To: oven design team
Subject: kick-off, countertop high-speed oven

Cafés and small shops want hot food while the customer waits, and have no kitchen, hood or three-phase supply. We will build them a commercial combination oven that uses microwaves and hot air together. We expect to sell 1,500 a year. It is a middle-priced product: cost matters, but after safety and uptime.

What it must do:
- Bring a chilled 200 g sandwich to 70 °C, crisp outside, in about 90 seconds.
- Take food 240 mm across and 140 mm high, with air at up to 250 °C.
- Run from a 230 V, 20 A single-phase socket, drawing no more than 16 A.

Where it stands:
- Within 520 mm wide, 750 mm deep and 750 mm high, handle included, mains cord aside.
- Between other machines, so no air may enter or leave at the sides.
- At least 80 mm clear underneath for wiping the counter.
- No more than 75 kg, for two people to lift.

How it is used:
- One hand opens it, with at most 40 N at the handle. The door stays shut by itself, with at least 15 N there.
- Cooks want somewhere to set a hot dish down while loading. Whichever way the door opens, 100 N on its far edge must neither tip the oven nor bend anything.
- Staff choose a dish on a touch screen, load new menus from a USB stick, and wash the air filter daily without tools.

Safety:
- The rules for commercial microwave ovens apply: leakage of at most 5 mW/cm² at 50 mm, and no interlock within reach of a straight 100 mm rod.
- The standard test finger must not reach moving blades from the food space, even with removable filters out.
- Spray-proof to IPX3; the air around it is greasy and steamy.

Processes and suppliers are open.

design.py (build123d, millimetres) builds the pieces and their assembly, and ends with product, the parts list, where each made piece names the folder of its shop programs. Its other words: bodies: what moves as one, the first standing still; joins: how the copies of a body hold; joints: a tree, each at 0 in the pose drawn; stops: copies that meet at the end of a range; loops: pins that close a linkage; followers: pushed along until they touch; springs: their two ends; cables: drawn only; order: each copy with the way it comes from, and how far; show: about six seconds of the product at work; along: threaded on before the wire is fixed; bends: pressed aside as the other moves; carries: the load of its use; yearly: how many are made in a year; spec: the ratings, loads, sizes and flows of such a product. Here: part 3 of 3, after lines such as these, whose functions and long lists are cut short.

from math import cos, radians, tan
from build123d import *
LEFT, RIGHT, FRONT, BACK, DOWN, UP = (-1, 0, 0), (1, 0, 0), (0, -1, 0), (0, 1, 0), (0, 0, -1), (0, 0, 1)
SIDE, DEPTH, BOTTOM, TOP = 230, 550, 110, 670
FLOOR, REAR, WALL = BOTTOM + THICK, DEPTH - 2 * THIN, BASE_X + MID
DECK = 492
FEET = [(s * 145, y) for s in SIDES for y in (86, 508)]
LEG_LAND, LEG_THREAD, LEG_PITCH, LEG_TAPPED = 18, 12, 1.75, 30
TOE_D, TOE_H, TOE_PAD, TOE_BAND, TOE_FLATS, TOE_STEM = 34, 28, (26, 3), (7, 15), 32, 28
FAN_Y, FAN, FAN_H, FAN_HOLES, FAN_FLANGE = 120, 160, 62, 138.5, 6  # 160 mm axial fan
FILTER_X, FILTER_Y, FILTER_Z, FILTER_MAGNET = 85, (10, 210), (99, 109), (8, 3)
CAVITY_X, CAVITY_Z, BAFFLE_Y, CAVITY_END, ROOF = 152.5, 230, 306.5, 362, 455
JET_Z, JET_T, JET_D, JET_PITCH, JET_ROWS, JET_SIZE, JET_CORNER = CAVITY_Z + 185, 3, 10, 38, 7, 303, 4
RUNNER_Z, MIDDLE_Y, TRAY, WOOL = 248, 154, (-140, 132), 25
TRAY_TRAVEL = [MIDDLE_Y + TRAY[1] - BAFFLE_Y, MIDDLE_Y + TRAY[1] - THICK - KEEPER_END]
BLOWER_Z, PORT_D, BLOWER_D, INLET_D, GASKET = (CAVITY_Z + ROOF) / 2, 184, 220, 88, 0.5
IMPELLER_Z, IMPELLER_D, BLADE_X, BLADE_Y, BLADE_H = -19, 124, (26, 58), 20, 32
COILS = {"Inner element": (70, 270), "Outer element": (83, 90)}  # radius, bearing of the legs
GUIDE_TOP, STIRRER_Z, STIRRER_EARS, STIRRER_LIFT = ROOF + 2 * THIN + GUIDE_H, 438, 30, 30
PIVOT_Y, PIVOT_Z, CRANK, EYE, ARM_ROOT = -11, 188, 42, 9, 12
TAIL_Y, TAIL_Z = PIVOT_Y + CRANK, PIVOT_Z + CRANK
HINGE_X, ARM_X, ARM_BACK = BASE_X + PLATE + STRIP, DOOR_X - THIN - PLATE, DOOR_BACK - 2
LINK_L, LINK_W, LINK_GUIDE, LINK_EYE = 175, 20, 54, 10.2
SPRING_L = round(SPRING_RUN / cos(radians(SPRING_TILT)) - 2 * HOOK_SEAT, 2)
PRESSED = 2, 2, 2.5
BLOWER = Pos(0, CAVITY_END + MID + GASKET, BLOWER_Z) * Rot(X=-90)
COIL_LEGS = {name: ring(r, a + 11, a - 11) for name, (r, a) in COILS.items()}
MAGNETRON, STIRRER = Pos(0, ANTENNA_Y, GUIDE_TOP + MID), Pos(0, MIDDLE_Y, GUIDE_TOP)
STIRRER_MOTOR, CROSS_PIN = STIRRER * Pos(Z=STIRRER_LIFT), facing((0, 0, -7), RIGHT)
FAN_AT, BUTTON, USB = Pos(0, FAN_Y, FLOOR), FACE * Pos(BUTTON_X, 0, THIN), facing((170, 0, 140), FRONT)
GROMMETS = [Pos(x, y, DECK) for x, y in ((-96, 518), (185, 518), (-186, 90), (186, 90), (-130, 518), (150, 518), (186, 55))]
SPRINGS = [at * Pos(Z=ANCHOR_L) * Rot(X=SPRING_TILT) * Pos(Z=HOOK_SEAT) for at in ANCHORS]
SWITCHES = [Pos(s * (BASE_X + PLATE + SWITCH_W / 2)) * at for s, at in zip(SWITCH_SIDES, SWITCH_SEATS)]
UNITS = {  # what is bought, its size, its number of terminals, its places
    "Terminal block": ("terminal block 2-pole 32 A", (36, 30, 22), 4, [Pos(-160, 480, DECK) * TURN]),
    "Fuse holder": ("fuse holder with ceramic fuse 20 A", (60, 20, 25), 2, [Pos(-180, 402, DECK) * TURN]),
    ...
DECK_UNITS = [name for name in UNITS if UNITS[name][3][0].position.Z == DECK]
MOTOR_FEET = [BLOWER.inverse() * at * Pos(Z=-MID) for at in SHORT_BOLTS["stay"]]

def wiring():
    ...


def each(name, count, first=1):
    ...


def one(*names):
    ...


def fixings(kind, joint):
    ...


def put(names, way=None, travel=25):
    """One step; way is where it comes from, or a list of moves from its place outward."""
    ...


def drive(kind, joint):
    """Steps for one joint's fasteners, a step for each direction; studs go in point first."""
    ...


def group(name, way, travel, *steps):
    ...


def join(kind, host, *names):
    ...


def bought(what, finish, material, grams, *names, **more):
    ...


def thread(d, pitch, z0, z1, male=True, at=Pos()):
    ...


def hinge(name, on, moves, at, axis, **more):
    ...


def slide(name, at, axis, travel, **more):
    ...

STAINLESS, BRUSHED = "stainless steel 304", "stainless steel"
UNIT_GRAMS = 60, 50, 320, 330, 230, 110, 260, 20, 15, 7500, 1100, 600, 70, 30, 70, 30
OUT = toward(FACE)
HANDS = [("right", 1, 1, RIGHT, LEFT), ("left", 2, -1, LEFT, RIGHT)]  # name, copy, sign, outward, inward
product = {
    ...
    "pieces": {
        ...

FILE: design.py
        **bought("pot magnet 20 x 6, 25 N on 1 mm sheet, on a spacer stud M4 x 18", "chrome", "steel", 22, "Magnet", threads=[thread(4, 0.7, 0, -8)]),
        **bought("washable mesh air filter 170 x 200 x 10, in a magnetic frame with a pull tab", BRUSHED, "stainless steel 430", 190, "Air filter"),

        **bought("framed stainless mesh grease filter 140 x 124 x 6", BRUSHED, STAINLESS, 110, "Grease filter"),

        **{name: {"bought": "foil-faced mineral wool slab, cut to size", "finish": "#d8cf9e paint", "material": "mineral wool", "grams": grams} for name, grams in {
            "Side insulation": 250, "Floor insulation": 280, "Roof insulation": 200, "Back insulation": 150, "Blower insulation": 85, "Door insulation": 90}.items()},
        **bought("magnetron 2450 MHz, 1.5 kW in and 1 kW out, with mesh gasket and thermal cut-out", "zinc steel", "steel", 1300, "Magnetron"),
        **bought("geared synchronous motor 230 V 4 W 30 rpm", "zinc steel", "steel", 110, "Stirrer motor"),
        **bought("geared synchronous motor 230 V 4 W 30 rpm", "zinc steel", "steel", 8, "Stirrer spindle"),
        **bought("steatite stirrer shaft 12 x 92, fired to size by its maker", "white paint", "ceramic", 26, "Stirrer shaft",
                 threads=[thread(4, 0.7, -0.8, 12, False, Pos(Z=STIRRER_Z - STIRRER_MOTOR.position.Z))]),
        **bought("three-phase oven blower motor 230 V 120 W 5600 rpm", "dark grey paint", "steel", 3100, "Blower motor", threads=[thread(6, 1, 0, -12, False, at) for at in MOTOR_FEET]),
        **bought("three-phase oven blower motor 230 V 120 W 5600 rpm", BRUSHED, STAINLESS, 80, "Blower shaft", threads=[thread(8, 1.25, IMPELLER_Z, IMPELLER_Z - 13)]),
        **{name: {"bought": f"sheathed heating element 230 V 1500 W, coil of {2 * COILS[name][0]} mm", "finish": "blackened steel", "material": "stainless steel 316", "grams": 330,
                  "threads": [thread(10, 1, 0, 12, at=leg) for leg in legs]} for name, legs in COIL_LEGS.items()},
        **bought("crimp connector in a ceramic sleeve", "white paint", "ceramic", 3, "Element connector"),
        **bought("serrated lock washer DIN 6798 M4", BRUSHED, STAINLESS, 0.3, "Earth lock washer"),
        **bought("earth ring lug M4", "brass", "brass", 1, "Earth lug"),
        **bought("temperature probe Pt1000 M6", BRUSHED, STAINLESS, 30, "Probe", threads=[thread(6, 1, 0, -8)]),
        **bought("capillary high-limit thermal cut-out 320 C, manual reset", "zinc steel", "steel", 70, "High limit", threads=[thread(10, 1, 0, 8)]),

        **bought("the cut-out's sensing bulb, gland M6", BRUSHED, STAINLESS, 25, "Limit bulb", threads=[thread(6, 1, 0, -8)]),
        **bought("axial fan 160 x 62 with finger guard 230 V 42 W, 370 m3/h, 125 Pa", "black paint", "aluminium", 1000, "Cooling fan"),
        **bought("axial fan 160 x 62 with finger guard 230 V 42 W, 370 m3/h, 125 Pa", "black plastic", "PBT-GF30", 400, "Fan rotor"),
        **bought("changeover door microswitch 250 V 16 A, 1 N, stroke 3.5", "black plastic", "PBT-GF30", 7, "Door switch"),
        **bought("changeover door microswitch 250 V 16 A, 1 N, stroke 3.5", "red plastic", "PBT-GF30", 1, "Switch button"),
        **bought("5 inch serial touch screen 5 V 2 W with USB host", "black plastic", "glass", 160, "Touch screen"),
        **bought("push button switch 22 mm, momentary", "chrome", STAINLESS, 25, "Button", threads=[thread(22, 1, 0, -20)]),
        **bought("push button switch 22 mm, momentary", BRUSHED, STAINLESS, 5, "Button cap"),
        **bought("panel USB type A socket 22 mm", "black plastic", "PA6", 12, "USB socket", threads=[thread(22, 1, 0, -20)]),
        **{name: {"bought": UNITS[name][0], "finish": "dark grey plastic" if grams < 1000 else "blackened steel", "material": "PA6-GF30 V0" if grams < 1000 else "steel", "grams": grams}
           for name, grams in zip(UNITS, UNIT_GRAMS)},
    },
    "bodies": {
        "frame": ["Base-1"],
        "door": [*one("Door skin", "Door liner", "Door pan", "Door insulation", "Handle bar", "Handle stiffener"), *each("Liner bolt", 4),
                 *[copy for name in ("Short choke rail", "Long choke rail", "Short seal", "Long seal", "Bar plug", "Handle bracket", "Handle spacer", "Handle screw",
                                    "Hinge arm", "Pivot bush", "Pivot bolt", "Link bush") for copy in each(name, 2)],
                 *fixings("Short bolt", "door"), *fixings("Short bolt", "links")],
        "right link": ["Link-1"], "left link": ["Link-2"],
        "interlock": ["Switch button-1"], "door sensor": ["Switch button-2"], "monitor": ["Switch button-3"],
        "blower": one("Blower shaft", "Impeller hub", "Impeller disc", "Impeller", "Impeller ring", "Impeller nut"),
        "stirrer": [*one("Stirrer spindle", "Stirrer pin", "Stirrer shaft", "Stirrer"), *fixings("M4 screw", "stirrer")],
        "fan": ["Fan rotor-1"], "button": ["Button cap-1"], "air filter": ["Air filter-1"], "cooking plate": ["Cooking plate-1"],
        **{f"toe {i}": [toe] for i, toe in enumerate(each("Toe", 4), 1)},
    },
    "joins": [
        # TIG seams
        *join("weld", "Chamber shell-1", *one("Front frame", "Chamber roof", "Chamber back", "Baffle")),
        *join("weld", "Chamber roof-1", *one("Front frame", "Chamber back", "Waveguide")),
        ["Steam pipe-1", "Chamber back-1", "weld"], ["Shaft sleeve-1", "Blower plate-1", "weld"], *join("weld", "Waveguide-1", "Magnetron flange-1", "Shaft sleeve-2"),
        *join("weld", "Cover-1", *each("Cover corner", 2)),
        *[seam for host in one("Door liner", "Door pan") for seam in join("weld", host, *each("Short choke rail", 2), *each("Long choke rail", 2))],  # in a jig that sets the mouth
        *[seam for rail in each("Long choke rail", 2) for seam in join("weld", rail, *each("Short choke rail", 2))],
        *join("weld", "Head front-1", *one("Head sill", "Right cheek", "Left cheek")), *join("weld", "Head sill-1", *one("Right cheek", "Left cheek")),
        ["Impeller hub-1", "Impeller disc-1", "weld"], ["Impeller ring-1", "Impeller-1", "weld"],  # the wheel is then balanced
        # spot welds
        ["Impeller-1", "Impeller disc-1", "weld"],
        *join("weld", "Chamber shell-1", *each("Ledge", 6), *each("Plate keeper", 2)), *join("weld", "Front frame-1", *each("Hinge cleat", 2)),
        *join("weld", "Cover-1", *each("Cover clip", 6), "Cover hook-1"), ["Exhaust duct-1", "Back panel-1", "weld"],
        # self-clinching parts
        *join("press", "Base-1", *fixings("Stud", "fan"), *fixings("Stud", "base units"), *fixings("M6 clinch nut", "brackets")),
        *join("press", "Chamber back-1", *fixings("Clinch nut", "blower"), *fixings("Stud", "blower"), *fixings("M6 clinch nut", "sensors")),
        *join("press", "Magnetron flange-1", *fixings("Stud", "magnetron")), *join("press", "Waveguide-1", *fixings("Stud", "stirrer")),
        *join("press", "Baffle-1", *fixings("Stud", "filter")), *join("press", "Deck-1", *each("Earth stud", 2), *each("Standoff", 4)),
        *join("press", "Chamber roof-1", *fixings("Clinch nut", "window")),
        *[[nut, ledge, "press"] for nut, ledge in zip(fixings("Clinch nut", "jet plate"), each("Ledge", 2, 3))],
        *join("press", "Hinge cleat-1", *fixings("M6 clinch nut", "cleats")[:2]), *join("press", "Hinge cleat-2", *fixings("M6 clinch nut", "cleats")[2:]),
        *join("press", "Blower plate-1", *each("M5 clinch nut", 4)), *join("press", "Head front-1", *each("Screen stud", 4)),
        *join("press", "Right cheek-1", *fixings("Clinch nut", "head")[:2]), *join("press", "Left cheek-1", *fixings("Clinch nut", "head")[2:]),
        # 300 C silicone adhesive under the seals, transfer tape under the fascias; the wool is held by foil tape
        *join("glue", "Door liner-1", *each("Short seal", 2), *each("Long seal", 2)), ["Door insulation-1", "Door pan-1", "glue"],
        *join("glue", "Chamber shell-1", *each("Side insulation", 2), "Floor insulation-1"), ["Roof insulation-1", "Chamber roof-1", "glue"],
        ["Back insulation-1", "Chamber back-1", "glue"], ["Blower insulation-1", "Blower plate-1", "glue"],
        *join("glue", "Head front-1", *one("Centre fascia", "Right fascia", "Left fascia", "Seam gasket")), ["Centre fascia-1", "Touch screen-1", "glue"],
        ["Filter magnet-1", "Filter guide-1", "glue"], ["Stirrer pin-1", "Stirrer spindle-1", "press"], *join("snap", "Front frame-1", *each("Door buffer", 2)),
        *join("crimp", "Inner element-1", *each("Element connector", 2)), *join("crimp", "Outer element-1", *each("Element connector", 2, 3)),
        *join("magnet", "Lower panel-1", *each("Magnet", 2)), *join("snap", "Deck-1", *each("Grommet", len(GROMMETS))),
        *[["Jet plate-1", ledge, "rests"] for ledge in each("Ledge", 2, 3)],
    ],
    "joints": [
        hinge("door", "frame", "door", (0, PIVOT_Y, PIVOT_Z), RIGHT, range=[0, 90]),
        *[hinge(f"{hand} link", "door", f"{hand} link", (s * HINGE_X, TAIL_Y, TAIL_Z), RIGHT) for hand, _, s, _, _ in HANDS],
        *[slide(name, at.position, Plane(at).y_dir, [-pressed, 1]) for name, at, pressed in zip(("interlock", "door sensor", "monitor"), SWITCHES, PRESSED)],
        hinge("blower", "frame", "blower", BLOWER.position, FRONT),
        hinge("stirrer", "frame", "stirrer", STIRRER.position, UP),
        hinge("fan", "frame", "fan", FAN_AT.position, UP),
        slide("button", BUTTON.position, -OUT, [0, 2]),
        slide("air filter", (0, FILTER_Y[0], FILTER_Z[0]), FRONT, [0, 200], comes_out=True),
        slide("cooking plate", (0, MIDDLE_Y, RUNNER_Z), FRONT, TRAY_TRAVEL, lifts_off=True, after={"door": 90}),
        *[{**hinge(f"toe {i}", "frame", f"toe {i}", (x, y, 0), DOWN, range=[0, TOE_STEM / LEG_PITCH * 360], comes_out=True), "type": "screw", "pitch": LEG_PITCH}
          for i, (x, y) in enumerate(FEET, 1)],  # the first 12 mm are for levelling
    ],
    "stops": [{"joint": "door", "at": 90, "between": ["Link-1", "Link bush-3"]}, {"joint": "door", "at": 0, "between": ["Hinge arm-1", "Door buffer-1"]},
              {"joint": "air filter", "at": 0, "between": ["Air filter-1", "Filter magnet-1"]},
              *[{"joint": "cooking plate", "at": at, "between": ["Cooking plate-1", stop]} for at, stop in zip(TRAY_TRAVEL, one("Baffle", "Plate keeper"))]],
    "loops": [{"between": [f"{hand} link", "frame"], "type": "slot", "at": (s * HINGE_X, TAIL_Y + LINK_GUIDE, TAIL_Z), "axis": RIGHT, "along": BACK} for hand, _, s, _, _ in HANDS],
    "followers": [{"joint": name, "between": [f"Switch button-{i}", f"Link-{link}"], "toward": -1}
                  for name, i, link in (("interlock", 1, 1), ("door sensor", 2, 2), ("monitor", 3, 1))],
    "bends": [[seal, "Front frame-1"] for seal in each("Short seal", 2) + each("Long seal", 2)],
    "springs": [{"copy": f"Door spring-{i}", "from": ["frame", tuple(at.position)], "to": [f"{hand} link", tuple((at * Pos(Z=SPRING_L)).position)]}
                for (hand, i, *_), at in zip(HANDS, SPRINGS)],
    "cables": wiring(),
    "order": [
        # the welded chamber
        put("Chamber shell-1"), put(each("Ledge", 2) + each("Ledge", 2, 5) + each("Plate keeper", 2), BACK, 360),
        *[step for hand, i, *_ in HANDS for step in group(
            f"{hand} jet ledge", BACK, 360, put(f"Ledge-{i + 2}"), put(fixings("Clinch nut", "jet plate")[i - 1:i], DOWN))],
        *group("baffle", BACK, 80, put("Baffle-1"), *drive("Stud", "filter")),
        *group("roof", UP, 30, put("Chamber roof-1"), *drive("Clinch nut", "window"),
               *group("waveguide", UP, 30, put("Waveguide-1"), *drive("Stud", "stirrer"), put("Shaft sleeve-2", UP),
                      *group("flange", UP, 30, put("Magnetron flange-1"), *drive("Stud", "magnetron")))),
        *group("chamber back", BACK, 30, put("Chamber back-1"), *drive("Clinch nut", "blower"), *drive("Stud", "blower"), *drive("M6 clinch nut", "sensors"),
               put("Steam pipe-1", BACK)),
        *group("front frame", FRONT, 60, put("Front frame-1"), *[step for hand, i, _, _, inward in HANDS for step in group(
            f"{hand} cleat", BACK, 40, put(f"Hinge cleat-{i}"), put(fixings("M6 clinch nut", "cleats")[2 * i - 2:2 * i], inward))]),
        put("Floor insulation-1", RIGHT, 320), put("Roof insulation-1", UP, 80),
        *[put(f"Side insulation-{i}", [(s * 12, 0, 0), (0, 45, 0), (s * 60, 0, 0)]) for _, i, s, _, _ in HANDS],
        put(each("Magnet", 2), FRONT), *drive("Nut", "magnets"), put("USB socket-1", FRONT, 30), put("Panel nut-2", BACK, 30), put(each("Door buffer", 2), FRONT),
        # base and blower
        *group("base", DOWN, 100, put("Base-1"), *drive("M6 clinch nut", "brackets"), *drive("Stud", "fan"), *drive("Stud", "base units"),
               put("Cooling fan-1, Fan rotor-1", UP, 80), *drive("Nut", "fan"),
               *group("filter guide", DOWN, 25, put("Filter guide-1"), put("Filter magnet-1", UP)), *drive("Sheet screw", "guide"),
               put(each("Leg", 4) + each("Toe", 4), DOWN), put(each("Leg bolt", 4), UP)),
        *drive("Sheet screw", "frame"), *drive("Sheet screw", "chamber"), put("Blower gasket-1", BACK),
        *group("blower", BACK, 260, put("Blower plate-1"), put(each("M5 clinch nut", 4), FRONT), put("Shaft sleeve-1", BACK),
               put("Inner element-1, Outer element-1", FRONT, 55), put(each("Element nut", 4), BACK, 50), put("Blower insulation-1", BACK, 50),
               put(each("Motor spacer", 4), BACK, 40), put("Blower motor-1, Blower shaft-1", BACK, 80), put(each("Motor screw", 4), BACK, 45),
               *group("impeller", FRONT, 45, put("Impeller disc-1"), put("Impeller hub-1", BACK), put("Impeller-1", FRONT), put("Impeller ring-1", FRONT)),
               put("Impeller nut-1", FRONT, 40)),
        *drive("Nut", "blower"), *drive("M4 screw", "blower"), put("Back insulation-1", BACK, 210), put("Probe-1, Limit bulb-1", BACK, 70), put(each("Element connector", 4), BACK),
        put("Transformer-1", [(0, 0, 39), (-300, 0, 0)]), put("Reactor-1", [(0, 0, 45), (150, 0, 0)]), *drive("Nut", "base units"),
        put("Motor stay-1", [(0, 0, 42), (0, 60, 0)]), *drive("Sheet screw", "stay foot"), *drive("Short bolt", "stay"),
        # hinge brackets, cover supports and the deck with its units
        *[step for hand, i, _, out, inward in HANDS for step in group(
            f"{hand} bracket", BACK, 580, put(f"Hinge bracket-{i}"), put(f"Pivot bush-{i}", out),
            *[part for k in ((1, 3), (2,))[i - 1] for part in (put(f"Door switch-{k}, Switch button-{k}", out), put(f"Switch plate-{k}", inward),
                                                           put(each("Switch screw", 2, 2 * k - 1), out))])],
        *drive("Long bolt", "cleats"), *drive("Long bolt", "brackets"),
        *group("right support", BACK, 580, put("Right cover support-1"), put("Converter-1", LEFT), *drive("Sheet screw", "converter")),
        put("Left cover support-1", BACK, 580), *drive("Sheet screw", "supports"), put(each("Spring anchor", 2), FRONT), *drive("Nut", "anchors"),
        {"group": "deck", "steps": [
            put("Deck-1"), put(each("Earth stud", 2) + each("Standoff", 4), DOWN), put(each("Grommet", len(GROMMETS)), UP),
            put(each("Earth lock washer", 2), UP), put(each("Earth lug", 2), UP), *drive("Nut", "earth"),
            put(one(*DECK_UNITS, "Heat sink", "Control board"), UP, 40),
            *drive("Sheet screw", "deck units"), *drive("Sheet screw", "sink"), put(each("Board screw", 4), UP),
            put(each("Solid-state relay", 3), UP, 60), *drive("Sheet screw", "relays")]},
        put("@deck", [(0, 0, 42), (0, 580, 0)]), *drive("Sheet screw", "deck"), *drive("Sheet screw", "stay head"),
        # microwave parts and the chamber's loose pieces
        put("Magnetron-1", UP, 210), *drive("Nut", "magnetron"), put("Cooling duct-1", UP, 190), *drive("Sheet screw", "duct"),
        put(each("Stirrer spacer", 2), UP), *group("stirrer drive", UP, 240, put("Stirrer motor-1, Stirrer spindle-1"), put("Stirrer shaft-1", DOWN), put("Stirrer pin-1", RIGHT)),
        *drive("M4 screw", "stirrer motor"),
        *[put(names, [(0, 0, -60), (0, -260, 0)]) for names in (one("Guide window"), fixings("M4 screw", "window"), one("Stirrer"), fixings("M4 screw", "stirrer"))],
        put("Grease filter-1", FRONT, 340), put(each("Thumb nut", 2), FRONT), put("Jet plate-1", FRONT, 340),
        put(fixings("M4 screw", "jet plate"), [(0, 0, -60), (0, -260, 0)]), put("Cooking plate-1", [(0, 0, 25), (0, -340, 0)]),
        # door
        *[step for hand, i, _, _, inward in HANDS for step in group(
            f"{hand} arm", [(0, -70, 0), (0, 0, 20), (0, -170, 0)], None,
            put(f"Hinge arm-{i}"), put(f"Link bush-{i}", inward), put(f"Link-{i}", inward), put(f"Short bolt-{i}", inward), put(f"Link bush-{i + 2}", inward))],
        put("Pivot bolt-1", LEFT, 20), put("Pivot bolt-2", RIGHT, 20),
        *group("liner", FRONT, 60, put("Door liner-1"), put(each("Long choke rail", 2), FRONT), put(each("Short choke rail", 2), FRONT), put("Door pan-1", BACK),
               put("Door insulation-1", FRONT), put(each("Long seal", 2), BACK), put(each("Short seal", 2), BACK)),
        put(each("Liner bolt", 2), LEFT, 10), put(each("Liner bolt", 2, 3), RIGHT, 10),
        *drive("Short bolt", "guides"), put("Door spring-1", RIGHT, 40), put("Door spring-2", LEFT, 40),  # each is stretched by 33 N and hooked into its two eyes
        *group("skin", FRONT, 60, put("Door skin-1"), put("Handle stiffener-1", BACK), put(each("Handle spacer", 2), FRONT), put(each("Handle bracket", 2), FRONT, 50),
               *group("bar", FRONT, 30, put("Handle bar-1"), put("Bar plug-1", RIGHT, 35), put("Bar plug-2", LEFT, 35)), put(each("Handle screw", 2), BACK, 65)),
        *drive("Short bolt", "door"),
        # head and casing
        *group("head", FRONT, 60, put("Head front-1"), put(each("Screen stud", 4), OUT), put("Head sill-1", DOWN),
               *[step for hand, i, _, out, _ in HANDS for step in group(
                   f"{hand} cheek", out, 40, put(f"{hand.title()} cheek-1"), put(fixings("Clinch nut", "head")[2 * i - 2:2 * i], FRONT, 5))],
               put("Touch screen-1", -OUT, 40), put(each("Screen nut", 4), -OUT), put("Centre fascia-1, Right fascia-1, Left fascia-1", OUT), put("Seam gasket-1", BACK),
               put("Button-1, Button cap-1", OUT, 30), put("Panel nut-1", -OUT, 26)),
        *drive("M4 screw", "head"),
        *group("back", BACK, 40, put("Back panel-1"), put("Exhaust duct-1", BACK), put("Cable gland-1", BACK), put("Gland nut-1", FRONT),
               put("High limit-1", FRONT), put("Limit nut-1", BACK)), *drive("Sheet screw", "back"),
        *group("cover", BACK, 620, put("Cover-1"), put([*each("Cover clip", 6), "Cover hook-1"], FRONT, 60), put(each("Cover corner", 2), BACK)), *drive("Sheet screw", "cover"),
        put("Air filter-1", FRONT, 240),
        *group("lower panel", FRONT, 60, put("Lower panel-1"), put("Name plate-1", FRONT), put(each("Rivet", 2), FRONT)),  # the rivets are upset from behind
        put("Plug-1", BACK),
    ],
    "show": [
        {"move": {"button": 2}, "seconds": 0.3}, {"move": {"button": 0}, "seconds": 0.3},
        {"move": {"door": 90}, "seconds": 1.3}, {"move": {"cooking plate": 115}, "seconds": 0.7}, {"move": {"cooking plate": 0}, "seconds": 0.7},
        {"move": {"door": 0}, "seconds": 1.2}, {"light": True, "seconds": 0.3},
        {"move": {"blower": 1800, "stirrer": 360, "fan": 1440}, "seconds": 2, "steady": True},
    ],
    "carries": [{"on": ["Cooking plate-1"], "newtons": 20}],
    "spec": {
        "size": [2 * SIDE, None, TOP], "grams": 64000, "volts": 230, "watts": 3500, "hot": {"Inner element-1": 600, "Outer element-1": 600},
        "loads": [{"joint": "door", "newtons": 100}],
        "flows": [{"of": "air", "in": (0, BAFFLE_Y - 12, BLOWER_Z), "out": (JET_PITCH, MIDDLE_Y, JET_Z + 1), "bore": 8},
                  {"of": "air", "in": (0, FAN_Y, FLOOR + FAN_H + 12), "out": (0, REAR - 12, DECK + 36), "bore": 3}],
    },
}
